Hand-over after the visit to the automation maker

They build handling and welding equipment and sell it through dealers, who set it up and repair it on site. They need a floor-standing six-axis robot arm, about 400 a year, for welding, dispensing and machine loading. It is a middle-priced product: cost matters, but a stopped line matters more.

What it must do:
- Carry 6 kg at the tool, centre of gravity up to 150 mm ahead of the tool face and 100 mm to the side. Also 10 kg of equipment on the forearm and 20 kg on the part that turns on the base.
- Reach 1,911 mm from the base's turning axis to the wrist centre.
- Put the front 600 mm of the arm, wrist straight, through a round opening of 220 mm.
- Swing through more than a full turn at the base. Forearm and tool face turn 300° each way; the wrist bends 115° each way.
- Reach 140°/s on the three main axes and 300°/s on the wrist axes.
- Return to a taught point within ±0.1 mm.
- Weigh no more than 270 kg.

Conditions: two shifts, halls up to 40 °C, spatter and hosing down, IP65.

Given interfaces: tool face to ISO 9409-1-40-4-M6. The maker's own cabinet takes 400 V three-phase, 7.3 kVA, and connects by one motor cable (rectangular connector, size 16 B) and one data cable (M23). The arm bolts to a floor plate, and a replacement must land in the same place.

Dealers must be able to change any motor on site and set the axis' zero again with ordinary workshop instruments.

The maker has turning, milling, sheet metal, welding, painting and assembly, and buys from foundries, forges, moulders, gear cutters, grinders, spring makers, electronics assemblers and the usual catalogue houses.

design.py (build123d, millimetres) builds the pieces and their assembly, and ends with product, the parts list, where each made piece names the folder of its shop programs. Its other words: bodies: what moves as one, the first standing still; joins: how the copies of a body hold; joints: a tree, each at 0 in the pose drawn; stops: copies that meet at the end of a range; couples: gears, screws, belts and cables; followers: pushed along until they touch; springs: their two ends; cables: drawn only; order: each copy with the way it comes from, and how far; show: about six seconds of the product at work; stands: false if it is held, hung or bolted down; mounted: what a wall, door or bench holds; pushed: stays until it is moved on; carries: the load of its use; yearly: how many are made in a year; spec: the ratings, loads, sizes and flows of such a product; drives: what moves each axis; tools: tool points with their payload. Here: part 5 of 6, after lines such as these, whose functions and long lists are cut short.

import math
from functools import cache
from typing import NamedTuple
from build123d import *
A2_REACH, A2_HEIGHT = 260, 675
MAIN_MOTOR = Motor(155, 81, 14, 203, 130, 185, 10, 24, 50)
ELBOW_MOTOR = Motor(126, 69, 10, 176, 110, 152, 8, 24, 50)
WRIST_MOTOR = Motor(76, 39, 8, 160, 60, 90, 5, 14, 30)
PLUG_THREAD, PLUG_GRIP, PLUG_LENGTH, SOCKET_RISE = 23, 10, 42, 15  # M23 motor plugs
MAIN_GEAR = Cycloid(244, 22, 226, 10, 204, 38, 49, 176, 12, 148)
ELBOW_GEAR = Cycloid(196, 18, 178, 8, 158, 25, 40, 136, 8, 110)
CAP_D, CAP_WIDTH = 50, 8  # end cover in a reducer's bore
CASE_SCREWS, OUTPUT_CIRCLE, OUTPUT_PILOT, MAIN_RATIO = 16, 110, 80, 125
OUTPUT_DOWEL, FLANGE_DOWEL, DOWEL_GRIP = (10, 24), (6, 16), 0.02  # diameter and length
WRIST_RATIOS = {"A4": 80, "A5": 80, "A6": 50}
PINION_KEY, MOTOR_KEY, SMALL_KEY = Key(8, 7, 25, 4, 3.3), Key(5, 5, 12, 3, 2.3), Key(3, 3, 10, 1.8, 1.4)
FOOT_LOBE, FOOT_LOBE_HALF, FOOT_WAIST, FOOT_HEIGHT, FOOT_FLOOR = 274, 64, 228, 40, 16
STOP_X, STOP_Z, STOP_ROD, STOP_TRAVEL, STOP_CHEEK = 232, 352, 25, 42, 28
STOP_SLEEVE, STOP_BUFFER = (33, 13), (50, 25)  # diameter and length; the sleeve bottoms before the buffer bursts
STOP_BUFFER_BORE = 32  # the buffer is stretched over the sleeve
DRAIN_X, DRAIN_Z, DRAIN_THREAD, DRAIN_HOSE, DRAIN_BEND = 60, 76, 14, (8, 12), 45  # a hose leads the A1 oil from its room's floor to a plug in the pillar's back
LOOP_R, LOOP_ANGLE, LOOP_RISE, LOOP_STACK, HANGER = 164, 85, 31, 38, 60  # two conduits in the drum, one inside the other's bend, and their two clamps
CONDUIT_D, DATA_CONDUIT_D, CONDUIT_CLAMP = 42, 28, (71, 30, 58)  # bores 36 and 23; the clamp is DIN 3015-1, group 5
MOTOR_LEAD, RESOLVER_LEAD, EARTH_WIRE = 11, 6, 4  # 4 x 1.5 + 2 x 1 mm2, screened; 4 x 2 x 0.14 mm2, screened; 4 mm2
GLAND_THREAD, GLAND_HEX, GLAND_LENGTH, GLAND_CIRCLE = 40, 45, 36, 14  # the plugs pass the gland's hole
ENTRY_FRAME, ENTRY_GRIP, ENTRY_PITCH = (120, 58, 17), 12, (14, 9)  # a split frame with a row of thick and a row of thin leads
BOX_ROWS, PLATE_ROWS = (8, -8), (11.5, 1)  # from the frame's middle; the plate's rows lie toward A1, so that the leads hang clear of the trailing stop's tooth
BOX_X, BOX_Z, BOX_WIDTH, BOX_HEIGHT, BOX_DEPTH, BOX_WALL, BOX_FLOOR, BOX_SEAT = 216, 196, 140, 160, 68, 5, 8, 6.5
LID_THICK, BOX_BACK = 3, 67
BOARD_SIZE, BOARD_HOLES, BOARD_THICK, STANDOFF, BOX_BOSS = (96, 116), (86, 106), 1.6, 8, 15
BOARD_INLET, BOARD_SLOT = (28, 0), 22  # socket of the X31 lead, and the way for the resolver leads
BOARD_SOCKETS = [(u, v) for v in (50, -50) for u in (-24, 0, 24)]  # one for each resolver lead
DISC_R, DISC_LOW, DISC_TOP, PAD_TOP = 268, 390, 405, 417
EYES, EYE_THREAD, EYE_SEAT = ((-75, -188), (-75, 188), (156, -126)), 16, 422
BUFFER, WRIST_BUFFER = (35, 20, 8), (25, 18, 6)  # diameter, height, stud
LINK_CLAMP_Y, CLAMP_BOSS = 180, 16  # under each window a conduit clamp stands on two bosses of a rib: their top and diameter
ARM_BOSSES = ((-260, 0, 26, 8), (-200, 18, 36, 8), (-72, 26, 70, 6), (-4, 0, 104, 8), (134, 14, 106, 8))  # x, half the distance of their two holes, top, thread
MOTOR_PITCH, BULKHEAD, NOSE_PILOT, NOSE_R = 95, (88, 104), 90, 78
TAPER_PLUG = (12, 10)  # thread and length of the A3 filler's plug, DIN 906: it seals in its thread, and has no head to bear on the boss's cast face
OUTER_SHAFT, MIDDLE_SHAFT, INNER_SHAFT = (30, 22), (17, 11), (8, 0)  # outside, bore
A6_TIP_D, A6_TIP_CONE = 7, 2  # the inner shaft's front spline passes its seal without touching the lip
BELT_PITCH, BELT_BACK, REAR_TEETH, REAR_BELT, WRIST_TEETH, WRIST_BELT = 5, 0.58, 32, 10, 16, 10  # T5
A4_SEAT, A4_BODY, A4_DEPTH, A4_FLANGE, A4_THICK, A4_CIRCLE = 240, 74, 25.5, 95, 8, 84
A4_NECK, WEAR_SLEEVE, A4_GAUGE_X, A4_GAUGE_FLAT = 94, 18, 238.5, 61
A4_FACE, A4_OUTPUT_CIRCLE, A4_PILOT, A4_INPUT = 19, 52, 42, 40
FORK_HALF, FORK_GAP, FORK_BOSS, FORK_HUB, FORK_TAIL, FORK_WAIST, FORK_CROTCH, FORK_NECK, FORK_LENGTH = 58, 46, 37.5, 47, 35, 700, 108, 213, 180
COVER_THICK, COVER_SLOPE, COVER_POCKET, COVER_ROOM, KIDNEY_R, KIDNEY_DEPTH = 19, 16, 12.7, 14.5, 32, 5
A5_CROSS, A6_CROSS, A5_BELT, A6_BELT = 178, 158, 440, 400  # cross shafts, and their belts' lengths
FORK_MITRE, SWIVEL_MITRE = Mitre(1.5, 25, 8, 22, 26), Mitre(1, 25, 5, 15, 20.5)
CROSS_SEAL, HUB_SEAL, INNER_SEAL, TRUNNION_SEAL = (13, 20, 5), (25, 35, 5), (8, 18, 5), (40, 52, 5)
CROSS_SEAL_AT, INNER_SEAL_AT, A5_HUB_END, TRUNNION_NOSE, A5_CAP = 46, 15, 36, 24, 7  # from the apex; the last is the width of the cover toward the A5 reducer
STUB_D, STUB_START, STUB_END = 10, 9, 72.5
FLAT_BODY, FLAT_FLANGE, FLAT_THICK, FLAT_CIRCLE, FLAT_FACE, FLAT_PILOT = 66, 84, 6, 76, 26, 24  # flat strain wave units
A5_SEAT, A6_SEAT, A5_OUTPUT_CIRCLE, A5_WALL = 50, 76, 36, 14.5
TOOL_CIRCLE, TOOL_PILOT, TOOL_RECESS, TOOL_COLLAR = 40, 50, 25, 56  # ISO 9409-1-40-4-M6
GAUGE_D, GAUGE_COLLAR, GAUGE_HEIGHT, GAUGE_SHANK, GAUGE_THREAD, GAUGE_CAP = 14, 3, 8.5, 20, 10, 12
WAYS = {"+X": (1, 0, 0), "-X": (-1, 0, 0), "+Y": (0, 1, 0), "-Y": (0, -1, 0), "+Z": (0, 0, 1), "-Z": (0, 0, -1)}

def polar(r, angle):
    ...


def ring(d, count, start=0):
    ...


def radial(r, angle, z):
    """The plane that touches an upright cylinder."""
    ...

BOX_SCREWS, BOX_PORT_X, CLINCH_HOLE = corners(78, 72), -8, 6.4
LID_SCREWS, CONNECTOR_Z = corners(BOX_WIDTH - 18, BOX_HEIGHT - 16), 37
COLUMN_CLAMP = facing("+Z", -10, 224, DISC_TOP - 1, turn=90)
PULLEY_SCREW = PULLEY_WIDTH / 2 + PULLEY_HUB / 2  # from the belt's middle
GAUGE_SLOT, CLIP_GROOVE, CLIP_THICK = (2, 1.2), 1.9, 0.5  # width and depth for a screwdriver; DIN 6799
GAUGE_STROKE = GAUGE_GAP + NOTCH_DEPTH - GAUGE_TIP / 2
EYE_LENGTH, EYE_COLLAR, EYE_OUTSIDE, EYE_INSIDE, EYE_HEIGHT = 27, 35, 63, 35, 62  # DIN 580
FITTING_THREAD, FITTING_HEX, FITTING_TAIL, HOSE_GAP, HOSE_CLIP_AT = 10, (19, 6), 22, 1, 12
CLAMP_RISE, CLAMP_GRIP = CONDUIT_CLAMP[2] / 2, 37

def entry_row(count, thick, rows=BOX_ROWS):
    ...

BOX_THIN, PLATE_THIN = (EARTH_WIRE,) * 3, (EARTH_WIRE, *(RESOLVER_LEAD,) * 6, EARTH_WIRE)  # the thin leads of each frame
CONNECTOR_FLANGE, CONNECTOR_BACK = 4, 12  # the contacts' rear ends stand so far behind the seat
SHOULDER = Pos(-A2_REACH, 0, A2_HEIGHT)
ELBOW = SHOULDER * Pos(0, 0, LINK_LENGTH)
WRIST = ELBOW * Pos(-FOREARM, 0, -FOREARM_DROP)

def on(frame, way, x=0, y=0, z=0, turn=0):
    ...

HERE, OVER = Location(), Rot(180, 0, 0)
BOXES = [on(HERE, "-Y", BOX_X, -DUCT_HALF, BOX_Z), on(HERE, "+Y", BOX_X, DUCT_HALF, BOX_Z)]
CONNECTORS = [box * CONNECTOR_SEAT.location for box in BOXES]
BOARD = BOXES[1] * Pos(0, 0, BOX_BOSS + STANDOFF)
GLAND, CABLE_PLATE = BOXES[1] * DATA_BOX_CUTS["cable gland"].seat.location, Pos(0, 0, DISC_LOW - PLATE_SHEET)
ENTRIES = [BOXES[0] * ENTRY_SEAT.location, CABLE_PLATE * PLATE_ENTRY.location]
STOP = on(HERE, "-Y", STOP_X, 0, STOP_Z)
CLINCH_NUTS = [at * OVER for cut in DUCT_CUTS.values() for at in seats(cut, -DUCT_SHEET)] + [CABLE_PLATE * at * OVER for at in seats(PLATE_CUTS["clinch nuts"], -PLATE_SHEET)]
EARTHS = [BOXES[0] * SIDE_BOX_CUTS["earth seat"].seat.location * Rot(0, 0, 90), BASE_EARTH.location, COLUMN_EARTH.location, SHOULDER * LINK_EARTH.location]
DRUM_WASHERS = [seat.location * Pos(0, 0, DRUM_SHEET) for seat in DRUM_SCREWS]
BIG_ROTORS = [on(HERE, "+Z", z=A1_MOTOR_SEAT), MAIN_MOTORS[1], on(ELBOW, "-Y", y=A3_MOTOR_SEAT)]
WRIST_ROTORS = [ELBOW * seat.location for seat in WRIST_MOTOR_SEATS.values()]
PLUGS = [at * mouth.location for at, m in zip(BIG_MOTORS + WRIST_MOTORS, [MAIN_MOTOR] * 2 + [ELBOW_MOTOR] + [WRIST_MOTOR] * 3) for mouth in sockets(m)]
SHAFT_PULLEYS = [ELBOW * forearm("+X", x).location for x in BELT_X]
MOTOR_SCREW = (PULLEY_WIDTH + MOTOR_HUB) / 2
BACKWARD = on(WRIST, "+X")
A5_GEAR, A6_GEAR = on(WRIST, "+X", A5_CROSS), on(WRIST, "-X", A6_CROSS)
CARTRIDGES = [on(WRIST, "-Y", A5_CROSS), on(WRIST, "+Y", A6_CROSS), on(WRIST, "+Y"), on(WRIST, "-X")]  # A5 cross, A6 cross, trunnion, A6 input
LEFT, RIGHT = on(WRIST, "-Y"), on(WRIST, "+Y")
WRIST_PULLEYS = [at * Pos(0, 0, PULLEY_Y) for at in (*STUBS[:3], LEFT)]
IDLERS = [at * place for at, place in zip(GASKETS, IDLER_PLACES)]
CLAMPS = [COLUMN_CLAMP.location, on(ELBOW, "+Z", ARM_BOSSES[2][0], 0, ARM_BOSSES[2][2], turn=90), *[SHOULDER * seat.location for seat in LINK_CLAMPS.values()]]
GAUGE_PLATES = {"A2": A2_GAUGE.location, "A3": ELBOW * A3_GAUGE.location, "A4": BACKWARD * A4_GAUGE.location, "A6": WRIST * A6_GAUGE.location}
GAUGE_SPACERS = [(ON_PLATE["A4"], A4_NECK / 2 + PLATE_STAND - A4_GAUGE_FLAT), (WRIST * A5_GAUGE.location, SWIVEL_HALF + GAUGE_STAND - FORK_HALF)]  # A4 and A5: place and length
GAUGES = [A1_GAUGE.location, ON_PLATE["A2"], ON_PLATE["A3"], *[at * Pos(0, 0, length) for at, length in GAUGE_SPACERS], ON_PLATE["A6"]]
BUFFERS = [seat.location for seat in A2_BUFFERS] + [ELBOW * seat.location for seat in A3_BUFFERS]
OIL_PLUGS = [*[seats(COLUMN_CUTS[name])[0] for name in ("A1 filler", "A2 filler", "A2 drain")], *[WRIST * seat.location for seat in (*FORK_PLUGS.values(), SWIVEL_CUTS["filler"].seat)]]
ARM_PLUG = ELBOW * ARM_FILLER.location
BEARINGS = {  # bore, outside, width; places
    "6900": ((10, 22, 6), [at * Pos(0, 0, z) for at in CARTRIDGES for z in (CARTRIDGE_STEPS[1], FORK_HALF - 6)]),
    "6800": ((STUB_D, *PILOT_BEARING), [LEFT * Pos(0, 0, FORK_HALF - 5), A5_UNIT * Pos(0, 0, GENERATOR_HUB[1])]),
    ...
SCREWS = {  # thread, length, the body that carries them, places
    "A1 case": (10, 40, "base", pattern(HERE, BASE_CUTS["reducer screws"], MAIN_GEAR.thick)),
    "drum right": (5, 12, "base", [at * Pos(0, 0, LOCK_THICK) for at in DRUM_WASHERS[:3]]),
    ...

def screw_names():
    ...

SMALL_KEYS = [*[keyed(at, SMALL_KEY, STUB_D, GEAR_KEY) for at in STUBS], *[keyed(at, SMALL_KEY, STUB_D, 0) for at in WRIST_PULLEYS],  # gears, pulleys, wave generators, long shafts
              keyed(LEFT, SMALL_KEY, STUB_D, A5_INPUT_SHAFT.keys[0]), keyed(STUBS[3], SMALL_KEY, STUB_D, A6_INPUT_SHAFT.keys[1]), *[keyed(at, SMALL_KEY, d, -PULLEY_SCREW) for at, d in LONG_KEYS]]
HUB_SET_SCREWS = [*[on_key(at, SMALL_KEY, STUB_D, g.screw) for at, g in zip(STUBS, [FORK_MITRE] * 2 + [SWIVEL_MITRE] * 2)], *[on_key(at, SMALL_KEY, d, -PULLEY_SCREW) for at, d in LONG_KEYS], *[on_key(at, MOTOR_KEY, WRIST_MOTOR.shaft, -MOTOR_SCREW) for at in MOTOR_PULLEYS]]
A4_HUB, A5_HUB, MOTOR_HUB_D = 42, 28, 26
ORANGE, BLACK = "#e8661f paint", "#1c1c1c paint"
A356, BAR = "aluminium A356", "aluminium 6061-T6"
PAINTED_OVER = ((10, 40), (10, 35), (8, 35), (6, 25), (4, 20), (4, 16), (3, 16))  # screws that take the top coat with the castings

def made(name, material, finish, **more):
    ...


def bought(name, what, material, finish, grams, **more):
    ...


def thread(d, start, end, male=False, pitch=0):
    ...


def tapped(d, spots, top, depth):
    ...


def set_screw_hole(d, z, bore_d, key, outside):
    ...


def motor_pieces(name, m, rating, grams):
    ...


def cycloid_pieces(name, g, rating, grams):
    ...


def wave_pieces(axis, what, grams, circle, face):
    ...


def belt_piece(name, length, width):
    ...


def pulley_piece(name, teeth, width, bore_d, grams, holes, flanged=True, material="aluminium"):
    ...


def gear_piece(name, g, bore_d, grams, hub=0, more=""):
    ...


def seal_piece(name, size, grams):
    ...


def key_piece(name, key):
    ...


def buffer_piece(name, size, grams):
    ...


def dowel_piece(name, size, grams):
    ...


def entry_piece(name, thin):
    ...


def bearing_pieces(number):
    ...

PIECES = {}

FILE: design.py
for entry in (
    made("Base frame", "ductile iron", BLACK), made("Right drum half", "steel DC01", BLACK), made("Left drum half", "steel DC01", BLACK), made("Seam strip", "mild steel S235", BLACK),
    made("Trailing stop", "alloy steel 42CrMo4", "blackened steel"), made("Stop rod", "alloy steel 42CrMo4", "steel"), made("Clamp ring", "steel C45", "blackened steel"),
    made("Cable duct", "steel DC01", BLACK), made("Side box", A356, BLACK), made("Data box", A356, BLACK), made("Stop pin", "structural steel S355", "blackened steel"), made("Box gasket", "foam", "black rubber"),
    made("Box lid", "aluminium 5052-H32", BLACK), made("Resolver board", "FR4", "green plastic"), made("Rotating column", A356, ORANGE), made("Cable plate", "steel DC01", ORANGE),
    made("Link arm", A356, ORANGE), made("Arm housing", A356, ORANGE), made("Extension", A356, ORANGE), made("Wrist housing", BAR, ORANGE), made("Seal ring", BAR, ORANGE),
    made("Fork", A356, ORANGE), made("Bearing holder", BAR, "aluminium"), made("Input plate", BAR, "aluminium"), made("Left cover", BAR, ORANGE), made("Right cover", BAR, ORANGE),
    made("Swivel housing", A356, ORANGE), made("Nose ring", BAR, ORANGE), made("Tool flange", "alloy steel 42CrMo4", "blackened steel"),
    made("Left gasket", "rubber NBR", "black rubber"), made("Right gasket", "rubber NBR", "black rubber"), made("Gauge pin", "stainless steel 303", "steel"), made("Gauge spring", "stainless steel 304", "steel"),
    made("Gauge cartridge", "stainless steel 303", "steel", threads=[thread(GAUGE_THREAD, (0, 0, -GAUGE_SHANK), (0, 0, -2.5), True), thread(GAUGE_CAP, (0, 0, GAUGE_HEIGHT), (0, 0, GAUGE_COLLAR + 1.5), True, 1)]),
    made("Pinion", "alloy steel 42CrMo4", "steel"), *[made(f"{name} shaft", "steel C45", "steel") for name in ("A4", "A4 front", "A5", "A5 middle", "A5 front", "A6")],
    made("Trunnion", "stainless steel 420", "steel"), made("Notch wheel", "steel C45", "steel"), made("Gauge plate", "stainless steel 304", "steel"),
    made("Shaft steady", BAR, "aluminium"), made("Idler eccentric", "steel C45", "blackened steel"), made("Bearing cartridge", BAR, "aluminium"),
    made("Cross shaft", "steel C45", "steel"), made("A5 input shaft", "steel C45", "steel"), made("A6 input shaft", "steel C45", "steel"),
    motor_pieces("Main", MAIN_MOTOR, "3 kW 10 N m 7 A", 14000), motor_pieces("Elbow", ELBOW_MOTOR, "1.6 kW 4.2 N m 4 A", 8500), motor_pieces("Wrist", WRIST_MOTOR, "0.6 kW 1.2 N m 1.6 A", 3000),
    cycloid_pieces("Main", MAIN_GEAR, 1080, 17000), cycloid_pieces("Elbow", ELBOW_GEAR, 412, 9000),
    wave_pieces("A4", "size 20, hollow shaft", 1330, A4_OUTPUT_CIRCLE, A4_FACE), wave_pieces("A5", "size 20, flat", 650, A5_OUTPUT_CIRCLE, FLAT_FACE), wave_pieces("A6", "size 20, flat", 650, TOOL_CIRCLE, FLAT_FACE),
    belt_piece("Rear belt", 2 * MOTOR_PITCH + REAR_TEETH * BELT_PITCH, REAR_BELT), belt_piece("A5 belt", A5_BELT, WRIST_BELT), belt_piece("A6 belt", A6_BELT, WRIST_BELT),
    pulley_piece("A4 shaft pulley", REAR_TEETH, REAR_BELT, OUTER_SHAFT[0], 180, set_screw_hole(4, -PULLEY_SCREW, OUTER_SHAFT[0], SMALL_KEY, A4_HUB), material="steel"),
    pulley_piece("A5 shaft pulley", REAR_TEETH, REAR_BELT, MIDDLE_SHAFT[0], 80, set_screw_hole(4, -PULLEY_SCREW, MIDDLE_SHAFT[0], SMALL_KEY, A5_HUB)),
    pulley_piece("Motor pulley", REAR_TEETH, REAR_BELT, WRIST_MOTOR.shaft, 82, set_screw_hole(4, -MOTOR_SCREW, WRIST_MOTOR.shaft, MOTOR_KEY, MOTOR_HUB_D), flanged=False),
    *[pulley_piece(name, WRIST_TEETH, WRIST_BELT, STUB_D, grams, set_screw_hole(3, 0, STUB_D, SMALL_KEY, 20.6), flanged) for name, grams, flanged in (("Wrist pulley", 14, True), ("Plain pulley", 12, False))],
    gear_piece("A5 driving gear", FORK_MITRE, MIDDLE_SHAFT[0], 62, more=f", hub ground, toe bored {INNER_SEAL[1]} H8"), gear_piece("A6 driving gear", FORK_MITRE, A6_TIP_D, 80),
    gear_piece("Cross gear", FORK_MITRE, STUB_D, 70, 20), gear_piece("Swivel gear", SWIVEL_MITRE, STUB_D, 36, 19),
    *[bearing_pieces(number) for number in BEARINGS],
    bought("Motor connector X30", "heavy-duty connector, size 16 B, 40 poles 16 A and earth, panel housing with flange gasket, hood and gland", "aluminium", BLACK, 700),
    bought("Data connector X31", "circular connector M23, 17 poles, panel socket with flange gasket", "zinc", BLACK, 60),
    bought("Motor plug", "circular plug M23, keyed, 30 A", "zinc", "nickel-plated", 85, threads=[thread(PLUG_THREAD, (0, 0, 0), (0, 0, PLUG_GRIP), pitch=1)]),
    bought("Sealing cap", f"end cover {CAP_D} x {CAP_WIDTH}, NBR on steel", "rubber NBR", "black rubber", 18), bought("Window cap", f"end cover {CAP_D} x {CAP_WIDTH}, NBR on steel, painted over", "rubber NBR", ORANGE, 18),
    bought("A6 cap", "end cover 19 x 6, NBR on steel", "rubber NBR", "black rubber", 3), bought("A5 seal", "radial shaft seal 66 x 76 x 5, FKM", "rubber FKM", "black rubber", 11),
    bought("Wear sleeve", f"wear sleeve for a shaft seal, {A4_NECK} x {A4_FLANGE} x {WEAR_SLEEVE}, hardened and plunge-ground", "stainless steel 420", "steel", 20),
    bought("A4 seal", "radial shaft seal 95 x 110 x 7, FKM", "rubber FKM", "black rubber", 32), bought("A6 seal", "radial shaft seal 56 x 66 x 5, FKM", "rubber FKM", "black rubber", 9),
    seal_piece("Cross seal", CROSS_SEAL, 2), seal_piece("Hub seal", HUB_SEAL, 5), seal_piece("Inner shaft seal", INNER_SEAL, 2), seal_piece("Trunnion seal", TRUNNION_SEAL, 9),
    bought("A5 cap", f"end cover {FLAT_PILOT} x {A5_CAP}, NBR on steel", "rubber NBR", "black rubber", 5),
    buffer_piece("Buffer", BUFFER, 38), buffer_piece("Wrist buffer", WRIST_BUFFER, 17),
    bought("Stop buffer", f"polyurethane ring buffer {STOP_BUFFER[0]} x {STOP_BUFFER_BORE} x {STOP_BUFFER[1]}, 90 Shore A", "rubber", "black rubber", 34),
    bought("Eye bolt", "eye bolt DIN580 M16, 700 kg, steel C15E, zinc-plated", "forged steel C15E", ORANGE, 273, threads=[thread(EYE_THREAD, (0, 0, -EYE_LENGTH), (0, 0, 0), True)]),
    bought("Gauge cap", "knurled blind cap M12 x 1, nickel-plated brass", "brass", "nickel-plated", 14, threads=[thread(GAUGE_CAP, (0, 0, GAUGE_COLLAR), (0, 0, GAUGE_HEIGHT + 0.2), pitch=1)]),
    *[bought(f"{axis} gauge spacer", f"distance sleeve 10.2 x 14 x {length:g}", "stainless steel 304", "steel", round(0.57 * length, 1)) for axis, (_, length) in zip(("A4", "A5"), GAUGE_SPACERS)],
    bought("Snap ring", "snap ring SB 42 for a bore, 1.5 thick", "spring steel", "blackened steel", 3.3, flexible=True), bought("End washer", "shaft end washer 4.3 x 12 x 2.5, hardened", "steel C45", "blackened steel", 1.9),
    bought("Hose fitting", "hose barb fitting M14x1.5, hose 8 mm, straight, brass", "brass", "brass", 27, threads=[thread(DRAIN_THREAD, (0, 0, 0), (0, 0, -FITTING_THREAD), True)]),
    bought("Drain hose", "oil hose 8 x 12, NBR with textile braid, 300 long", "rubber NBR", "black rubber", 25, flexible=True), bought("Hose clip", "stepless ear clip 13.3, band 7 x 0.6", "stainless steel 304", "steel", 1.8, flexible=True),
    bought("Drain plug", "screw plug DIN908 M14x1.5, steel, hexagon socket 6", "mild steel S235", "zinc steel", 19, threads=[thread(DRAIN_THREAD, (0, 0, -2.25), (0, 0, -12), True)]),
    bought("Loop clamp", f"stacked conduit clamp {CONDUIT_D} and {DATA_CONDUIT_D}, polyamide, for one screw", "PA6", "black plastic", 34),
    bought("Loop hanger", f"steel spacer M6 x {HANGER}, hexagon, with stud", "steel", "zinc steel", 40, threads=[thread(6, (0, 0, -1.5), (0, 0, -12), True), *tapped(6, [(0, 0)], HANGER, 12)]),
    entry_piece("Box entry frame", BOX_THIN), entry_piece("Plate entry frame", PLATE_THIN),
    bought("Data gland", f"split gland M{GLAND_THREAD} x 1.5, with an insert for six leads of {RESOLVER_LEAD} and O-ring, IP66", "PA6", "black plastic", 55, threads=[thread(GLAND_THREAD, (0, 0, 0), (0, 0, -12), True)]),
    bought("Clinch nut", "self-clinching nut M5 for sheet from 2.3", "steel", "zinc steel", 1.3, threads=tapped(5, [(0, 0)], 3.5, 5.7)),
    bought("Gland nut", f"polyamide locknut M{GLAND_THREAD} x 1.5", "PA6", "black plastic", 4, threads=tapped(GLAND_THREAD, [(0, 0)], 5, 5)),
    bought("Duct lock washer", "serrated lock washer M6, DIN 6798 A", "steel", "zinc steel", 0.4),
    bought("Bonded seal", "bonded seal M5, 10 x 1, self-centring, nitrile on steel", "steel", "zinc steel", 0.4), bought("Lid spacer", "distance ring 4.3 x 7 x 1.4", "brass", "brass", 0.3),
    bought("Earth lug", "crimp ring terminal for stud M5, 4 mm2", "copper", "tin", 1.6), bought("Earth lock washer", "serrated lock washer M5, DIN 6798 A", "steel", "zinc steel", 0.3),
    bought("Conduit clamp", f"pipe clamp DIN 3015-1, group 5, for {CONDUIT_D}, polyamide", "PA6", "black plastic", 50),
    bought("Pinion seal", "rotary shaft seal 25 x 40 x 7, type A, nbr", "rubber", "black rubber", 12), key_piece("Key", PINION_KEY), key_piece("Motor key", MOTOR_KEY), key_piece("Small key", SMALL_KEY),
    bought("Standoff", f"brass spacer M3 x {STANDOFF}, hexagon, with stud", "brass", "brass", 1.6, threads=[thread(3, (0, 0, -0.75), (0, 0, -6), True), *tapped(3, [(0, 0)], STANDOFF, 6)]),
    bought("Oil plug", "screw plug DIN908 M12x1.5, steel, magnetic, with sealing face", "mild steel S235", "zinc steel", 13, threads=[thread(12, (0, 0, -2.25), (0, 0, -12), True)]),
    bought("Taper plug", "screw plug DIN906 M12x1.5, taper thread, steel, magnetic, hexagon socket 6", "mild steel S235", "zinc steel", 7, threads=[thread(TAPER_PLUG[0], (0, 0, 0), (0, 0, -TAPER_PLUG[1]), True)]),
    {"Main O-ring": {"bought": "ORING 199x3"}, "Elbow O-ring": {"bought": "ORING 153x3"}, "Motor O-ring": {"bought": "ORING 139x3"}, "Cartridge O-ring": {"bought": "ORING 36x2"}, "Holder O-ring": {"bought": "ORING 70x2"}},
    dowel_piece("Output dowel", OUTPUT_DOWEL, 12), dowel_piece("Flange dowel", FLANGE_DOWEL, 2.8),
    {"Gauge clip": {"bought": f"DIN6799 {CLIP_GROOVE}"}, "Motor washer": {"bought": "ISO7089 M5"}},
    {f"Set screw M{m}x{length}": {"bought": f"ISO4026 M{m}x{length}"} for m, length in ((3, 4), (4, 4), (6, 12))},
    {f"Screw M{m}x{length}": {"bought": f"ISO4762 M{m}x{length}", **({"finish": ORANGE} if (m, length) in PAINTED_OVER else {})} for m, length, _, _ in SCREWS.values()},
):
    PIECES.update(entry)


def copies(name, *numbers):
    return [f"{name}-{k}" for k in numbers or (1,)]


def each(*names):
    return [f"{name}-1" for name in names]


def motor_case(name, k):
    return [f"{name} motor {part}-{k}" for part in ("housing", "stator", "brake", "resolver") + ("seal",) * (name == "Main")]


def inner(number, *numbers):
    return copies(f"Bearing {number} inner ring", *numbers)


def outer(number, *numbers):
    return copies(f"Bearing {number} outer ring", *numbers)


def cartridge_case(k):
    return ["Trunnion-1" if k == 3 else f"Bearing cartridge-{min(k, 3)}", f"Cartridge O-ring-{k}", f"Cross seal-{k}", *outer("6900", 2 * k - 1, 2 * k)]


def cartridge_shaft(k):
    """What turns in a bearing cartridge: shaft, gear, its key and set screw, inner rings."""
    shaft, gear = (f"Cross shaft-{k}" if k < 4 else "A6 input shaft-1"), (f"Cross gear-{k}" if k < 3 else f"Swivel gear-{k - 2}")
    return [shaft, gear, f"Small key-{k}", f"Set screw M4x4-{k}", *inner("6900", 2 * k - 1, 2 * k)]


def wrist_pulley(k):
    return [f"Wrist pulley-{k}" if k < 3 else f"Plain pulley-{k - 2}", f"Small key-{k + 4}", f"Set screw M3x4-{k}"]


def gauge_case(*numbers):
    return [f"Gauge {part}-{k}" for k in numbers for part in ("cartridge", "spring", "cap")]


def gauge_pin(k):
    return [f"Gauge pin-{k}", *copies("Gauge clip", 2 * k - 1, 2 * k)]


def earth(k):
    return [f"Earth lock washer-{k}", f"Earth lug-{k}"]


def pinion_set(k):
    return [f"Pinion-{k}", f"Key-{k}"]


SCREW_NAMES = screw_names()
BODIES = {
    "base": each("Base frame"),
    "trailing stop": ["Trailing stop-1", *copies("Stop buffer", 1, 2)],
    "column": [*each("Rotating column", "Cable plate", "Stop pin", "Main reducer output", "Conduit clamp", "Loop hanger", "Clamp ring"), "Main reducer case-2", "Main O-ring-2", *motor_case("Main", 1), *motor_case("Main", 2),
               "Plate entry frame-1", "Loop clamp-2", "Set screw M6x12-2", *copies("Clinch nut", 9, 10, 11, 12), *copies("Motor O-ring", 1, 2), *copies("Oil plug", 1, 2, 3), *copies("Eye bolt", 1, 2, 3), *copies("Output dowel", 1, 2), *earth(3),
               *copies("Motor plug", 1, 2, 3, 4), *gauge_case(1, 2), "Gauge plate-1", *copies("Buffer", 1, 2)],
    "link arm": [*each("Link arm", "Elbow reducer output"), "Main reducer output-2", "Clamp ring-2", *copies("Sealing cap", 1, 2), *copies("Output dowel", 3, 4, 5, 6), *earth(4), *copies("Conduit clamp", 3, 4)],
    "arm": [*each("Arm housing", "Extension", "Wrist housing", "Seal ring", "A4 seal", "A4 reducer output", "Elbow reducer case", "Elbow O-ring", "Pinion seal", "Shaft steady", "Snap ring", "A4 gauge spacer"),
            "Conduit clamp-2", "Taper plug-1", "Window cap-1", *outer("6806", 1, 2), *copies("Flange dowel", 1, 2), *copies("Motor washer", *range(1, 13)),
            *motor_case("Elbow", 1), *motor_case("Wrist", 1), *motor_case("Wrist", 2), *motor_case("Wrist", 3), *copies("Motor plug", *range(5, 13)), *gauge_case(3, 4), *copies("Gauge plate", 2, 3), *copies("Buffer", 3, 4), *copies("Rear belt", 1, 2)],
    "fork": [*each("Fork", "Bearing holder", "Input plate", "Left cover", "Right cover", "Left gasket", "Right gasket", "Wear sleeve", "A4 reducer housing", "A5 reducer housing", "A5 belt", "A6 belt", "A5 gauge spacer", "Hub seal", "Holder O-ring"),
             *gauge_case(5), *copies("Wrist buffer", 1, 2), *copies("Oil plug", 4, 5), *copies("Idler eccentric", 1, 2), *inner("6803", 1, 2, 3, 4),
             *cartridge_case(1), *cartridge_case(2), *cartridge_case(3), *outer("6800"), *outer("6805", 1, 2), *inner("6808")],
    "swivel": [*each("Swivel housing", "Nose ring", "A5 reducer output", "A6 reducer housing", "A5 seal", "A6 seal", "Trunnion seal", "A5 cap"), "Oil plug-6", *gauge_case(6), "Gauge plate-4", *cartridge_case(4), *outer("6808"), *outer("6800", 2)],
    "flange": each("Tool flange", "A6 reducer output", "A6 cap"),
    "A1 rotor": [*each("Main motor rotor", "Main reducer eccentric"), *pinion_set(1)],
    "A2 rotor": ["Main motor rotor-2", "Main reducer eccentric-2", *pinion_set(2)],
    "A3 rotor": [*each("Elbow motor rotor", "Elbow reducer eccentric"), *pinion_set(3)],
    "A4 shaft": [*each("A4 shaft", "A4 front shaft", "A4 shaft pulley", "A4 wave generator"), "Small key-11", "Set screw M4x4-5", *inner("6806", 1, 2), *outer("6003"), *outer("6703")],
    "A4 rotor": [*each("Wrist motor rotor", "Motor pulley", "Motor key"), "Set screw M4x4-7"],
    "A5 input": [*each("A5 input shaft", "A5 wave generator", "End washer"), "Small key-9", *wrist_pulley(4), *inner("6800", 1, 2)],
    "A5 cross": [*cartridge_shaft(1), *wrist_pulley(1)],
    "A5 shaft": [*each("A5 shaft", "A5 middle shaft", "A5 front shaft", "A5 shaft pulley", "A5 driving gear", "Inner shaft seal"), "Small key-12", "Set screw M4x4-6", *inner("6003"), *inner("6703"), *outer("MR128", 1, 2), *inner("6805", 1)],
    "A5 rotor": ["Wrist motor rotor-2", "Motor pulley-2", "Motor key-2", "Set screw M4x4-8"],
    "A6 input": [*cartridge_shaft(4), "Notch wheel-1", "A6 wave generator-1", "Small key-10", "End washer-2"],
    "A6 trunnion": [*cartridge_shaft(3), *wrist_pulley(3)],
    "A6 cross": [*cartridge_shaft(2), *wrist_pulley(2)],
    "A6 shaft": [*each("A6 shaft", "A6 driving gear"), "Wrist motor rotor-3", *inner("MR128", 1, 2), *inner("6805", 2)],
    **{f"idler {k}": outer("6803", k) for k in (1, 2, 3, 4)},
    **{f"A{k} gauge": gauge_pin(k) for k in range(1, 7)},
}
for key, (_, _, body, _) in SCREWS.items():
    BODIES[body] += SCREW_NAMES[key]

PRESSED = [
    *[(name, "Cable duct-1") for name in copies("Clinch nut", *range(1, 9))], *[(name, "Cable plate-1") for name in copies("Clinch nut", 9, 10, 11, 12)], *[("Drain hose-1", name) for name in copies("Hose fitting", 1, 2)],
    *[(name, "Trailing stop-1") for name in copies("Stop buffer", 1, 2)], *[(name, "Rotating column-1") for name in copies("Output dowel", 1, 2)], *[(name, "Link arm-1") for name in copies("Output dowel", 3, 4, 5, 6)],
    *zip(copies("Flange dowel", 1, 2), each("Arm housing", "Extension")), *zip(copies("Sealing cap", 1, 2) + each("Window cap"), ("Main reducer output-2", "Elbow reducer output-1", "Arm housing-1")),
    *zip(each("Pinion seal", "A4 seal", "A5 seal", "A6 seal", "A6 cap", "Wear sleeve"), each("Arm housing", "Seal ring", "Swivel housing", "Nose ring", "A6 reducer output", "Fork")),
    *zip(each("Hub seal", "Inner shaft seal", "Trunnion seal", "A5 cap"), each("Bearing holder", "A5 driving gear", "Swivel housing", "Swivel housing")),
    *zip(each("A4 front shaft", "A5 shaft", "A5 front shaft"), each("A4 shaft", "A5 middle shaft", "A5 middle shaft")),
    *[(ring_name, cartridge_shaft(k)[0]) for k in (1, 2, 3, 4) for ring_name in cartridge_shaft(k)[4:]], *[(ring_name, cartridge_case(k)[0]) for k in (1, 2, 3, 4) for ring_name in cartridge_case(k)[2:]],
    *zip(inner("6800", 1, 2) + inner("6805") + inner("6803", 1, 2, 3, 4), each("A5 input shaft", "A5 input shaft", "A5 driving gear") + copies("Idler eccentric", 1, 1, 2, 2)),
    *zip(outer("6800") + outer("6003") + outer("6805", 1, 2) + outer("6806", 1, 2) + outer("6808"), each("Input plate", "A4 shaft pulley", "Bearing holder", "Fork", "Arm housing", "Shaft steady", "Swivel housing")),
]
GLUED = [  # rings that no press reaches; they are slid on, so that no force goes through their balls
    *zip(inner("6806", 1, 2) + inner("6003") + inner("6703") + inner("MR128", 1, 2) + inner("6808") + inner("6805", 2), each("A4 shaft", "A4 front shaft", "A5 shaft", "A5 middle shaft", "A6 shaft", "A6 shaft", "Trunnion", "A6 driving gear")),
    *zip(outer("6703") + outer("MR128", 1, 2) + outer("6800", 2) + each("Notch wheel"), each("A4 shaft", "A5 middle shaft", "A5 middle shaft", "A5 reducer output", "A6 input shaft")),
]
OTHER_JOINS = [["Snap ring-1", "Arm housing-1", "snap"], ["Seam strip-1", "Right drum half-1", "weld"], *[[name, "Drain hose-1", "clamp"] for name in copies("Hose clip", 1, 2)]]


def spot(frame):
    return [round(v, 3) for v in frame.position]


def heading(frame):
    return [round(v, 4) for v in Plane(frame).z_dir]


def hinge(name, parent, body, frame, span=None):
    return {"name": name, "type": "hinge", "on": parent, "moves": body, "at": spot(frame), "axis": heading(frame), **({"range": list(span)} if span else {})}


def spindle(name, parent, frame):
    return hinge(name, parent, name, frame)


def slide(name, parent, frame, span):
    return {**hinge(name, parent, name, frame, span), "type": "slide"}


FORWARD = on(WRIST, "-X")
GAUGE_ON = ("column", "column", "arm", "arm", "fork", "swivel")
NOTCHED = each("Base frame", "Link arm", "Link arm", "Fork", "Swivel housing", "Notch wheel")
JOINTS = [
    hinge("A1", "base", "column", OVER, (-185, 185)), hinge("A2", "column", "link arm", on(SHOULDER, "-Y"), (-65, 125)), hinge("A3", "link arm", "arm", on(ELBOW, "-Y"), (-220, 64)),
    hinge("A4", "arm", "fork", BACKWARD, (-350, 350)), hinge("A5", "fork", "swivel", LEFT, (-130, 130)), hinge("A6", "swivel", "flange", FORWARD, (-350, 350)),
    slide("trailing stop", "base", STOP, (-STOP_TRAVEL, STOP_TRAVEL)),
    *[slide(f"A{k + 1} gauge", parent, at * OVER, (0, GAUGE_STROKE)) for k, (parent, at) in enumerate(zip(GAUGE_ON, GAUGES))],
    *[spindle(f"idler {k}", "fork", at) for k, at in enumerate(BEARINGS["6803"][1], 1)],
    spindle("A1 rotor", "column", BIG_ROTORS[0]), spindle("A2 rotor", "column", BIG_ROTORS[1]), spindle("A3 rotor", "arm", BIG_ROTORS[2]),
    spindle("A4 shaft", "arm", SHAFT_PULLEYS[0]), spindle("A4 rotor", "arm", WRIST_ROTORS[0]),
    # The A5 and A6 shafts run in the fork at the front and in the arm at the rear; a joint names one of them
    spindle("A5 input", "fork", LEFT), spindle("A5 cross", "fork", CARTRIDGES[0]), spindle("A5 shaft", "fork", A5_GEAR), spindle("A5 rotor", "arm", WRIST_ROTORS[1]),
    spindle("A6 input", "swivel", FORWARD), spindle("A6 trunnion", "swivel", RIGHT), spindle("A6 cross", "fork", CARTRIDGES[1]), spindle("A6 shaft", "fork", A6_GEAR),
]


def couple(follows, drive, between, **how):
    return {"follows": follows, "drive": drive, "between": list(between), **how}


# Turning A4 also winds the A5 and A6 motors, and A5 the A6 motor, each by its own angle; the controller makes up for it. A couple follows one axis alone
COUPLES = [
    couple("A1 rotor", "A1", each("Main reducer eccentric", "Main reducer output"), ratio=MAIN_RATIO, unit=True),
    couple("A2 rotor", "A2", ("Main reducer eccentric-2", "Main reducer output-2"), ratio=-MAIN_RATIO, unit=True),
    couple("A3 rotor", "A3", each("Elbow reducer eccentric", "Elbow reducer output"), ratio=MAIN_RATIO, unit=True),
    couple("A4 shaft", "A4", each("A4 wave generator", "A4 reducer housing"), ratio=WRIST_RATIOS["A4"], unit=True),
    couple("A4 rotor", "A4 shaft", each("Motor pulley", "A4 shaft pulley"), belt="Rear belt-1"),
    couple("A5 input", "A5", each("A5 wave generator", "A5 reducer output"), ratio=-WRIST_RATIOS["A5"], unit=True),
    couple("A5 cross", "A5 input", ("Wrist pulley-1", "Plain pulley-2"), belt="A5 belt-1"),
    *[couple(f"idler {k}", "A5 cross", [*outer("6803", k), "Wrist pulley-1"], belt="A5 belt-1", crossed=True) for k in (1, 2)],
    couple("A5 shaft", "A5 cross", each("A5 driving gear", "Cross gear"), ratio=-1),
    couple("A5 rotor", "A5 shaft", ("Motor pulley-2", "A5 shaft pulley-1"), belt="Rear belt-2"),
    couple("A6 input", "A6", each("A6 wave generator", "A6 reducer output"), ratio=-WRIST_RATIOS["A6"], unit=True),
    couple("A6 trunnion", "A6 input", copies("Swivel gear", 1, 2), ratio=-1),
    couple("A6 cross", "A6 trunnion", ("Wrist pulley-2", "Plain pulley-1"), belt="A6 belt-1"),
    *[couple(f"idler {k}", "A6 cross", [*outer("6803", k), "Wrist pulley-2"], belt="A6 belt-1", crossed=True) for k in (3, 4)],
    couple("A6 shaft", "A6 cross", ("A6 driving gear-1", "Cross gear-2"), ratio=-1),
]


def drive(joint, name, k, rated, peak, speed, **more):
    return {"joint": joint, "by": [f"{name} motor stator-{k}", f"{name} motor rotor-{k}"], "rated": rated, "peak": peak, "speed": speed, "brake": True, **more}


DRIVES = [drive("A1", "Main", 1, 1000, 2400, 156), drive("A2", "Main", 2, 1000, 2400, 156), drive("A3", "Elbow", 1, 410, 1020, 156),
          drive("A4", "Wrist", 1, 34, 74, 335), drive("A5", "Wrist", 2, 24, 51, 355, **{"with": "A4"}), drive("A6", "Wrist", 3, 17, 39, 647, **{"with": "A4"})]

# Supply rails; all come from the cabinet, which holds the six servo drives and the two-channel stop circuit.
#   Motors: 400 V three-phase from the drives, through X30; 1.5 mm2 cores for A1 and A2 (7 A, 17 A peak, two poles a phase), A3 (4 A, 10 A peak) and A4 to A6 (1.6 A, 5 A peak).
#   Brakes: 24 V DC, 4 A in all, from the cabinet's brake output, through X30 and two cores of each motor lead. A stop drops this rail and the drives' power.
#   Resolver board: 24 V DC, 0.3 A, and its serial link, through X31.
#   Resolvers and winding sensors: excited and read by the resolver board, channels 1 to 6, through each motor's resolver lead.
#   Earth: from X30 to its own screw in the left box, in each motor lead, and by wires of their own to the base, the column and the link arm. Serrated washers bond the drum and the duct to the base.
# Each of the twelve leads runs unbroken from its box to its motor. In the drum the motor leads with two earth wires fill 58% of one corrugated conduit, and the resolver leads 41% of another.
# Both are clamped to the floor and to the column, and their bends roll round at half the column's speed; either run is longer than the 92.5 degrees that it gives up.
# Above the cable plate the A1 and A2 leads branch off; the others fill half of a third conduit, and fan out behind the arm's clamp. The link arm's earth wire leaves it by a grommet inside that arm.
# That conduit is clamped on the column, under both windows of the link arm, and on the arm: one free bend takes up A2 and another A3, and nothing slides in the link arm.
LOOP_FLOOR, LOOP_TOP, LOOP_BEND = FOOT_FLOOR + CONDUIT_D / 2 + 2, DISC_LOW - HANGER - LOOP_RISE, 186  # heights of the outer conduit's runs, and where the bend begins
BOARD_ARCH = 41  # top of the leads over the board
UP, DOWN = (0, 0, 1), (0, 0, -1)


def crown(start, end):
    """Points that make a wide bend of two arcs; a slight bend needs none."""
    (body, p, a), (other, q, b) = start, end
    if body != other or a.get_angle(b) < 40:
        return []
    along, turn = (q - p).dot(a + b), 2 * (1 - a.dot(b))
    lead = (math.sqrt(along**2 + turn * (q - p).length ** 2) - along) / turn
    near, far = p + a * lead, q - b * lead
    middle = (body, (near + far) / 2, (far - near).normalized())
    return [*crown(start, middle), middle, *crown(middle, end)]


def cable(d, points, finish="black rubber"):
    """points: (body, place) or (body, place, direction); a missing direction follows the neighbours."""
    spots = [Vector(p[1]) for p in points]
    ways = [Vector(p[2]) if len(p) > 2 else (spots[k + 1] - spots[k]).normalized() + (spots[k] - spots[k - 1]).normalized() for k, p in enumerate(points)]
    stations = [(p[0], at, way.normalized()) for p, at, way in zip(points, spots, ways)]
    stations = [stations[0], *[station for a, b in zip(stations, stations[1:]) for station in (*crown(a, b), b)]]
    return {"d": d, "finish": finish, "through": [[body, [round(v, 1) for v in at], [round(v, 3) for v in way]] for body, at, way in stations]}


def round_axis(body, r, sense, *stations):
    """Points (angle, height, slope) on a circle about A1."""
    return [(body, (*polar(r, angle), z), (*polar(sense, angle + 90), slope)) for angle, z, slope in stations]


def at_place(body, frame, spot, way):
    """A point and a direction that are given in a frame."""
    start = (frame * Pos(*spot)).position
    return body, start, (frame * Pos(*spot) * Pos(*way)).position - start


def into_plug(body, k):
    return at_place(body, PLUGS[k], (0, 0, PLUG_LENGTH), DOWN)


def into_lug(body, k):
    return at_place(body, EARTHS[k], (20, 0, 4.4), (-1, 0, 0))


def on_arm(x, y, z, *way):
    return ("arm", (ELBOW * Pos(x, y, z)).position, *way)


def through_clamp(frame):
    """The conduit's two points at a clamp in the link arm."""
    return [at_place("link arm", frame, (0, way * CONDUIT_CLAMP[1] / 2, CLAMP_RISE), (0, -1, 0)) for way in (1, -1)]


def laid(run, spot):
    """The points of a lead that keeps its spot in the section of a conduit or bundle."""
    across, points = Vector(UP), []
    for body, at, way in run:
        way = Vector(way).normalized()
        across = (across - way * across.dot(way)).normalized()
        points.append((body, Vector(at) + across * spot[0] + way.cross(across) * spot[1], way))
    return points


def rolling_loop(inset):
    """The middle of a conduit in the drum, so far inside the outer one."""
    low, top, clamped = LOOP_FLOOR + inset, LOOP_TOP - inset, FOOT_FLOOR + LOOP_RISE + inset
    r, turns = (top - low) / 2, [polar(1, angle) for angle in (45, 90, 135)]
    bend = [round_axis("base" if k < 2 else "column", LOOP_R, ahead, (LOOP_BEND + math.degrees(rise * r / LOOP_R), low + r * (1 - ahead), rise))[0] for k, (ahead, rise) in enumerate(turns)]
    return [*round_axis("base", LOOP_R, 1, (LOOP_ANGLE - 6, clamped, 0), (LOOP_ANGLE + 6, clamped, 0), (135, low, 0), (LOOP_BEND, low, 0)), *bend,
            *round_axis("column", LOOP_R, -1, (LOOP_BEND, top, 0), (135, top, 0), (LOOP_ANGLE + 6, top, 0), (LOOP_ANGLE - 6, top, 0))]


def from_x30(u, v):
    """From the connector's back, and out through a hole of the box's frame."""
    straight = (-CONNECTOR_BACK, BOX_PORT_X + CONNECTOR_Z - BOX_BACK)
    return [*[at_place("base", CONNECTORS[0], (-u, v, w), DOWN) for w in straight], *[at_place("base", ENTRIES[0], (u, v, w), UP) for w in (0, ENTRY_FRAME[2])]]


def from_board(points, socket):
    """From a socket of the board, down its slot to the gland."""
    u, v, _ = (BOARD.inverse() * Location(points[0][1])).position
    rise = BOARD_ARCH - math.dist((u, v), socket) / 2
    return [*[at_place("base", BOARD, *point) for point in (((*socket, BOARD_THICK), UP), ((*socket, rise), UP), ((u, v, rise), DOWN))], *points]


def through_plate(u, v):
    """Up through a hole of the plate's frame."""
    return [at_place("column", ENTRIES[1], (u, v, w), UP) for w in (0, ENTRY_FRAME[2])]


def height(k):
    return lambda points: Vector(points[k][1]).Z


POWER_LOOP, DATA_LOOP = rolling_loop(0), rolling_loop(LOOP_STACK)
POWER_RUN = [("base", (*polar(178, -12), 180), (-0.25, 1, -0.35)), *round_axis("base", LOOP_R - 4, 1, (20, 132, -0.65), (50, 72, -0.55)), *POWER_LOOP]
DATA_RUN = [*[at_place("base", GLAND, (0, 0, w), UP) for w in (-12, GLAND_LENGTH)], ("base", (194, 84, 168), (-0.5, -0.1, -0.85)), ("base", (*polar(188, 38), 122), (-0.65, 0.65, -0.4)), *DATA_LOOP]
CONDUIT = [
    *[("column", COLUMN_CLAMP.origin + (x, 0, CLAMP_RISE), (-1, 0, 0)) for x in (22, -16)], ("column", (-165, 260, 466), (-0.84, 0.3, 0.45)), ("column", (-252, 280, 590), (-0.2, 0, 1)),
    ("link arm", (-A2_REACH, 238, 700), (0, -0.6, 1)), *through_clamp(CLAMPS[2]), *through_clamp(CLAMPS[3]), ("link arm", (-A2_REACH - 26, 230, 1345), (-0.52, 0.33, 0.79)),
    on_arm(-130, 262, 80, (-0.9, 0, 0.43)), on_arm(-226, 222, 112, (-0.7, -0.7, 0.16)), on_arm(-262, 132, 118, (0, -1, -0.04)), on_arm(-222, 39, 108, (0.72, -0.68, -0.13)),
    *[on_arm(x, 0, ARM_BOSSES[2][2] + CLAMP_RISE, (1, 0, 0)) for x in (-122, -55)]]
UPPER_RUN = [("column", (126, 184, 482), (-0.2, 1, 0.05)), ("column", (70, 232, 446), (-0.85, -0.05, -0.45)), *CONDUIT, on_arm(2, -14, 131, (0.8, -0.6, 0.35))]
# The leads as far as the top of the cable plate's frame, in the order of its holes: A2, A1, and A3 to A6.
POWER_LEADS = sorted((laid(POWER_RUN, spot) for spot in ring(2 * MOTOR_LEAD + 1, 6, 15)), key=height(0), reverse=True)
POWER_LEADS = sorted(([*from_x30(*hole), *points] for hole, points in zip(entry_row(6, True), POWER_LEADS)), key=height(-1))
POWER_LEADS = [[*points, *through_plate(*hole)] for hole, points in zip(entry_row(6, True, PLATE_ROWS), POWER_LEADS)]
DATA_LEADS = sorted((laid(DATA_RUN, spot) for spot in ring(GLAND_CIRCLE, 6)), key=lambda points: (height(0)(points) > BOX_Z, points[0][1].X))
DATA_LEADS = sorted((from_board(points, socket) for socket, points in zip(BOARD_SOCKETS, DATA_LEADS)), key=height(-1))
DATA_LEADS = [[*points, *through_plate(*hole)] for hole, points in zip(entry_row(8, False, PLATE_ROWS)[1:], DATA_LEADS)]
EARTH_LEADS = [[*from_x30(*hole), *laid(POWER_RUN, (0, way * 2.2)), *through_plate(*entry_row(8, False, PLATE_ROWS)[k])] for hole, way, k in zip(entry_row(3, False), (1, -1), (0, 7))]
INLET_LOOP = [((42, -13, 14), (0, -1, 0)), ((28, -13, 38), (0, 1, 0)), ((*BOARD_INLET, 25), DOWN), ((*BOARD_INLET, BOARD_THICK), DOWN)]
# In the upper conduit, four motor leads lie round the earth wire, and a resolver lead in each gap.
UPPER_SPOTS = (ring(16, 4, -45), ring(25, 4))


def to_motors(k, leads):
    """The ways on from the cable plate, for the motor (0) or resolver (1) leads."""
    a2 = [*round_axis("column", 162 + 14 * k, -1, (4 - 2 * k, 468 - 16 * k, 0), (-30, 470 - 10 * k, 0), (-75, 490, 0.5)), ("column", (-110, -204 - 34 * k, 575), (-1, -0.1, 0.25)), into_plug("column", 2 + k)]
    a1 = [("column", (138 + 10 * k, 108 + 12 * k, 530 + 30 * k), (-0.3, 0.2, 1)), into_plug("column", k)]
    fans = [[on_arm(100, -100 - 20 * k, 100), on_arm(142, -155 - 32 * k, 40), into_plug("arm", 4 + k)]]
    for n in (6 + k, 8 + k, 10 + k):
        plug = (ELBOW.inverse() * PLUGS[n]).position
        drop = on_arm(150 + plug.Z / 8, -62, min(plug.Z + 60, 92), (1, -0.1, -0.3 + (min(plug.Z, 60) - 60) / 40))
        fans.append([on_arm(70, -56, 112), drop, into_plug("arm", n)])
    ends = [a2, a1, *[[*laid(UPPER_RUN, spot), *fan] for spot, fan in zip(UPPER_SPOTS[k], fans)]]
    return [cable((MOTOR_LEAD, RESOLVER_LEAD)[k], [*points, *end]) for points, end in zip(leads, ends)]


CABLES = [
    cable(CONDUIT_D, POWER_LOOP, "black plastic"), cable(DATA_CONDUIT_D, DATA_LOOP, "black plastic"), cable(CONDUIT_D, CONDUIT, "black plastic"), *to_motors(0, POWER_LEADS), *to_motors(1, DATA_LEADS),
    cable(4, [at_place("base", CONNECTORS[1], (0, 0, -CONNECTOR_BACK), DOWN), *[at_place("base", BOARD, *point) for point in INLET_LOOP]]),
    *[cable(EARTH_WIRE, points, "green plastic") for points in (
        [at_place("base", CONNECTORS[0], (36, -10, -CONNECTOR_BACK), DOWN), at_place("base", BOXES[0], (-20, 52, 26), (-1, 0, 0)), into_lug("base", 0)],
        [*from_x30(*entry_row(3, False)[2]), ("base", (228, -76, 188), (0.2, 1, 0)), into_lug("base", 1)],
        [*EARTH_LEADS[0], ("column", (180, 56, 442), (0.4, -1, 0)), into_lug("column", 2)],
        [*EARTH_LEADS[1], *laid(UPPER_RUN[:9], (0, 0)), ("link arm", (-A2_REACH, LINK_CLAMP_Y + CLAMP_RISE, 880), UP), ("link arm", (46 - A2_REACH, 190, 880), DOWN), ("link arm", (48 - A2_REACH, 174, 792), (0, -0.4, -1)), into_lug("link arm", 3)])],
]


def put(names, way=None, travel=60):
    """One step; way is an axis, or a place whose z axis points the way that the piece comes from."""
    names = [names] if isinstance(names, str) else list(names)
    return {"put": names, **({"from": list(WAYS[way]) if isinstance(way, str) else heading(way), "travel": travel} if way is not None else {})}


def wound(name):  # an O-ring is stretched into its groove, and a belt goes on round its pulleys before the second one is seated
    return {"put": [name], "in_place": "wound"}


def fitted(names, places, travel):
    """Like pieces that come along their own axes, one step for each direction."""
    ways = {}
    for name, place in zip(names, places):
        ways.setdefault(tuple(heading(place)), (place, []))[1].append(name)
    return [put(group, place, travel) for place, group in ways.values()]


def screwed(*keys, sunk_by=5):
    return [step for key in keys for step in fitted(SCREW_NAMES[key], SCREWS[key][3], SCREWS[key][1] + sunk_by)]


def screwed_from_beside(key):
    """A ring of screws round the forearm: each is brought in from the side, and then along its hole."""
    _, length, _, places = SCREWS[key]
    out = [Vector(0, at.position.Y, at.position.Z - WRIST.position.Z).normalized() * 40 for at in places]
    return [{"put": [name], "path": [[-length - 2, 0, 0], [round(v, 2) for v in way]]} for name, way in zip(SCREW_NAMES[key], out)]


def screwed_through_trunnion(key):
    """Each screw is brought in through the middle of the right arm's bore, and then out to its hole."""
    _, length, _, places = SCREWS[key]
    inward = [Vector(WRIST.position.X - at.position.X, 0, WRIST.position.Z - at.position.Z) / 2 for at in places]
    return [{"put": [name], "path": [[0, length + 6, 0], [round(v, 2) for v in way], [0, 2 * FORK_HALF, 0]]} for name, way in zip(SCREW_NAMES[key], inward)]


def group(name, steps, way, travel):
    return [{"group": name, "steps": steps}, put(f"@{name}", way, travel)]


def bearing(number, k, way, travel=30):
    return put(inner(number, k) + outer(number, k), way, travel)


def motor(name, k):
    return put([*motor_case(name, k), f"{name} motor rotor-{k}"])


def main_motor(axis, name, k):
    at = BIG_ROTORS[axis - 1]
    steps = [motor(name, k), put(f"Key-{axis}", on(at, "+X"), 12), put(f"Pinion-{axis}", at * OVER), *screwed(f"A{axis} pinion")]
    seal = [put(f"Motor O-ring-{k}", at, 10)] if name == "Main" else []
    return [*seal, *group(f"A{axis} motor", steps, at, 170), *screwed(f"A{axis} motor")]


def main_reducer(axis, name, k, way):
    steps = [put([f"{name} reducer {part}-{k}" for part in ("case", "output", "eccentric")]), wound(f"{name} O-ring-{k}")]
    return [*group(f"A{axis} reducer", steps, way, 70), *screwed(f"A{axis} case")]


def wave_unit(axis, way, travel):
    return put(each(f"{axis} reducer housing", f"{axis} reducer output", f"{axis} wave generator"), way, travel)


def small_key(k):
    return put(f"Small key-{k}", on(SMALL_KEYS[k - 1], "+X"), 8)


def cartridge(k):
    """The outer bearing is pressed on the shaft by its inner ring, and into the cartridge by its outer one; the inner bearing goes in under a sleeve that bears on both rings."""
    at, (shaft, gear, _, lock, *_), (case, cord, seal, *_) = CARTRIDGES[k - 1], cartridge_shaft(k), cartridge_case(k)
    key = {"put": [f"Small key-{k}"], "path": [[run * v for v in heading(way)] for run, way in ((2.5, on(SMALL_KEYS[k - 1], "+X")), (25, at * OVER))]}
    steps = [put(case), wound(cord), put(seal, at, 20), *group(f"shaft {k}", [put(shaft), bearing("6900", 2 * k, at, 50)], at, 60), bearing("6900", 2 * k - 1, at * OVER), key, put(gear, at * OVER, 35), put(lock, HUB_SET_SCREWS[k - 1], 12)]
    return [*group(f"cartridge {k}", steps, at, 70), *screwed(f"cartridge {k - 1}")]


def wrist_pulley_on(k):
    at, (wheel, _, lock) = WRIST_PULLEYS[k - 1], wrist_pulley(k)
    return [small_key(k + 4), put(wheel, at, 20), put(lock, on(at, "+X"), 12)]


def idler(axis, k):
    return [*group(f"{axis} idler", [put(f"Idler eccentric-{k}"), *[bearing("6803", n, IDLERS[k - 1]) for n in (2 * k - 1, 2 * k)]], IDLERS[k - 1], 20), *screwed(f"{axis} idler")]


def earthed(k):
    return [*[put(name, EARTHS[k - 1], 70) for name in earth(k)], *screwed(f"earth {k}")]


def gauge(k):
    at, (pin, upper, lower) = GAUGES[k - 1], gauge_pin(k)
    steps = [put(pin), put(upper, on(at, "+X"), 6), put(f"Gauge spring-{k}", at * OVER, 40), put(f"Gauge cartridge-{k}", at * OVER, 40), put(lower, on(at, "+X"), 6)]
    plate = [step for n, axis in enumerate(GAUGE_PLATES, 1) if axis == f"A{k}" for step in (put(f"Gauge plate-{n}", at, 10), *screwed(f"{axis} gauge"))]
    spacer = [put(f"A{k} gauge spacer-1", at, 25)] if k in (4, 5) else []
    return [*plate, *spacer, *group(f"gauge {k}", steps, at, 45), put(f"Gauge cap-{k}", at, 20)]


def side_box(k, name, entry, connector):
    box = BOXES[k]
    board = [put(copies("Standoff", 1, 2, 3, 4), box), put("Resolver board-1", box), *screwed("board")] if k else earthed(1)
    four = range(4 * k + 1, 4 * k + 5)
    return [*group(f"box {k + 1}", [put(name), *entry], box, 60), put(copies("Bonded seal", *four), box, 70), *screwed(f"box {k}"), *board,
            put(connector, "+X"), *screwed(f"connector {k}"), put(f"Box gasket-{k + 1}", box), put(copies("Lid spacer", *four), box), put(f"Box lid-{k + 1}", box), *screwed(f"lid {k}")]


def motor_screwed(axis, k):
    return [put(copies("Motor washer", *range(4 * k - 3, 4 * k + 1)), "+X", 20), *screwed(f"{axis} motor")]


def rear_drive(axis, k, wheel):
    """The belt is hooked over the shaft's pulley; the motor's plain pulley slides into it, and the motor is drawn outward before its screws are tightened."""
    steps = [motor("Wrist", k), put(f"Motor key-{k}", "+Y", 10), put(f"Motor pulley-{k}", "-X", 35), put(f"Set screw M4x4-{k + 6}", "+Y", 12)]
    return [put(f"Small key-{k + 10}", "+X", 90), *wheel, put(f"Set screw M4x4-{k + 4}", "+Y", 50), wound(f"Rear belt-{k}"), *group(f"{axis} motor", steps, "+X", 60), *motor_screwed(axis, k)]


def drum_half(k, name, step):
    return [*step, *fitted(copies("Earth lock washer", *range(3 * k + 2, 3 * k + 5)), DRUM_WASHERS[3 * k - 3:], 10), *screwed(f"drum {name}")]


DRAIN_STEPS = [put("Hose fitting-1", "-Z", 280), put("Hose fitting-2", "-X", 14), {"put": ["Drain hose-1"], "in_place": "threaded"}, *[{"put": [name], "in_place": "opened"} for name in copies("Hose clip", 1, 2)], put("Drain plug-1", "+X", 20)]
STOP_STEPS = [*group("trailing stop", [put("Trailing stop-1"), put("Stop buffer-1", "-Y", 20), put("Stop buffer-2", "+Y", 20)], "+Z", 70), put("Stop rod-1", "+Y", 210), put("Set screw M6x12-1", "+Z", 20)]
PLATE_STEPS = [put("Cable plate-1"), put(copies("Clinch nut", 9, 10, 11, 12), "-Z", 6), put("Plate entry frame-1", "+Z", 15), *screwed("entry 1")]
COLUMN_STEPS = [put("Rotating column-1"), put(["Stop pin-1", "Loop hanger-1", *copies("Output dowel", 1, 2)], "-Z", 70), put("Set screw M6x12-2", "-X", 20), put("Loop clamp-2", "-Z"), *screwed("loop clamp 2"),
                *group("cable plate", PLATE_STEPS, "-Z", 60), *screwed("cable plate"), put(copies("Eye bolt", 1, 2, 3), "+Z", 35), *earthed(3)]
LINK_STEPS = [put("Link arm-1"), put(copies("Output dowel", 3, 4, 5, 6), "-Y", 20), *earthed(4)]
ARM_STEPS = [put("Arm housing-1"), put("Pinion seal-1", "+Y"), bearing("6806", 1, "+X", 90), put("Snap ring-1", "+X", 90), put("Flange dowel-1", "-X", 15), *main_reducer(3, "Elbow", 1, "+Y"), *main_motor(3, "Elbow", 1)]
# The three shafts are nested on the bench: each bearing is bonded into an open seat, and then the next length is pressed home. They go in from the front.
# The wrist is offered to their free ends, and each is turned until its chamfered spline enters.
SHAFT_STEPS = [
    put("A6 shaft-1"), put("A5 middle shaft-1", "+X", 700), bearing("MR128", 1, "+X", 350), bearing("MR128", 2, "-X", 350), put("A5 shaft-1", "+X", 350), put("A5 front shaft-1", "-X", 350),
    put("A4 shaft-1", "+X", 530), bearing("6703", 1, "-X", 520), put("A4 front shaft-1", "-X", 520), *group("steady", [put("Shaft steady-1"), bearing("6806", 2, "-X")], "-X", 470),
]
RIGHT_OUT, LEFT_OUT = [radial(0, angle, 0).location for angle in (120, -120)]  # the ways that the drum's halves come off
# The mitre gears are shimmed to their backlash, and run in fluid grease; the shims are left out
WRIST_STEPS = [
    put("Fork-1"), put(copies("Wrist buffer", 1, 2), "-X", 15), put("Wear sleeve-1", "+X", 35), bearing("6805", 2, "+X", 120), put("A6 driving gear-1", "+X", 120),
    *group("holder", [put("Bearing holder-1"), wound("Holder O-ring-1"), *group("A5 gear", [put("A5 driving gear-1"), put("Inner shaft seal-1", "-X", 15), bearing("6805", 1, "+X")], "-X", 30), put("Hub seal-1", "+X", 15)], "+X", 60),
    wave_unit("A4", "+X", 50), *screwed("A4 case"),
    *group("wrist housing", [put("Seal ring-1"), put("A4 seal-1", "-X"), put("Wrist housing-1", "+X"), *screwed("seal ring")], "+X", 80), *screwed("A4 output"),
    *group("swivel", [put("Swivel housing-1"), bearing("6808", 1, "+Y"), put("Trunnion seal-1", "+Y"), put("A5 seal-1", "-Y"), put("Oil plug-6", "+X", 20)], "-X", 130),
    wave_unit("A5", "-Y", 50), *screwed_through_trunnion("A5 output"),
    *group("A5 input", [put("Input plate-1"), bearing("6800", 1, "-Y"), put("A5 input shaft-1", "+Y"), small_key(9)], "-Y", 40), *screwed("A5 case"),
    bearing("6800", 2, "+Y", 100), put("End washer-1", "+Y", 100), *screwed("A5 generator"), put("A5 cap-1", "+Y", 100),
    *[step for k in (1, 2, 3, 4) for step in cartridge(k)], put("Notch wheel-1", "-X", 45), small_key(10),
    wave_unit("A6", "-X", 30), put("End washer-2", "-X", 20), *screwed("A6 generator"), put("A6 cap-1", "-X", 15),
    put("Tool flange-1", "-X"), *screwed("tool flange"), *group("nose ring", [put("Nose ring-1"), put("A6 seal-1", "-X")], "-X", 40), *screwed("A6 case"),
    *[step for k in (1, 2, 3, 4) for step in wrist_pulley_on(k)], wound("A5 belt-1"), wound("A6 belt-1"), *idler("A5", 1), *idler("A6", 2),
    put("Left gasket-1", "-Y"), put("Left cover-1", "-Y"), *screwed("left cover", "left cover hub", sunk_by=COVER_THICK), put("Right gasket-1", "+Y"), put("Right cover-1", "+Y"), *screwed("right cover", sunk_by=COVER_THICK),
]
ORDER = [
    put("Base frame-1"), *STOP_STEPS, *DRAIN_STEPS, put("Loop clamp-1", "+Z"), *screwed("loop clamp 1"), *earthed(2), *main_reducer(1, "Main", 1, "+Z"),
    *group("column", COLUMN_STEPS, "+Z", 60), put("Clamp ring-1", "+Z"), *screwed("A1 output"),
    *group("duct", [put("Cable duct-1"), *fitted(copies("Clinch nut", *range(1, 9)), CLINCH_NUTS, 6)], "+X", 130), put(copies("Duct lock washer", 1, 2, 3, 4), "+X", 10), *screwed("duct"),
    *side_box(0, "Side box-1", [put("Box entry frame-1", ENTRIES[0], 15), *screwed("entry 0")], "Motor connector X30-1"), *side_box(1, "Data box-1", [put("Data gland-1", GLAND, 15), put("Gland nut-1", BOXES[1], 70)], "Data connector X31-1"),
    *drum_half(1, "right", group("right half", [put("Right drum half-1"), put("Seam strip-1", "+X", 20)], RIGHT_OUT, 300)), *drum_half(2, "left", [put("Left drum half-1", LEFT_OUT, 300)]), *screwed("seam"),
    *main_motor(1, "Main", 1), *main_reducer(2, "Main", 2, "+Y"), *main_motor(2, "Main", 2), *fitted(copies("Buffer", 1, 2), BUFFERS, 20),
    *group("link arm", LINK_STEPS, "+Y", 60), put("Clamp ring-2", "+Y", 150), *screwed("A2 output"), put("Sealing cap-1", "+Y", 150),
    *group("arm", [*ARM_STEPS, *fitted(copies("Buffer", 3, 4), BUFFERS[2:], 20)], "-Y", 60), *screwed("A3 output"), put("Sealing cap-2", "+Y", 150),
    *group("long shafts", SHAFT_STEPS, "-X", 560), *group("extension", [put("Extension-1"), put("Flange dowel-2", "-X", 15)], "-X", 470), *screwed_from_beside("extension"),
    *group("wrist", WRIST_STEPS, "-X", 170), *screwed_from_beside("wrist"),
    *rear_drive("A4", 1, group("A4 pulley", [put("A4 shaft pulley-1"), bearing("6003", 1, "+X")], "+X", 90)), *rear_drive("A5", 2, [put("A5 shaft pulley-1", "+X")]),
    {**motor("Wrist", 3), "from": [1, 0, 0], "travel": 50}, *motor_screwed("A6", 3), put("Window cap-1", "+Y", 15),
    *fitted(copies("Motor plug", *range(1, 13)), PLUGS, 14), *[step for k in range(1, 7) for step in gauge(k)], *fitted(copies("Oil plug", *range(1, 6)), OIL_PLUGS, 20), put("Taper plug-1", ARM_PLUG, 20),
    put(copies("Conduit clamp", 1, 2), "+Z", 20), *screwed("column clamp", "arm clamp"), put(copies("Conduit clamp", 3, 4), "+Y", 100), *screwed("lower link clamp", "upper link clamp"),
]
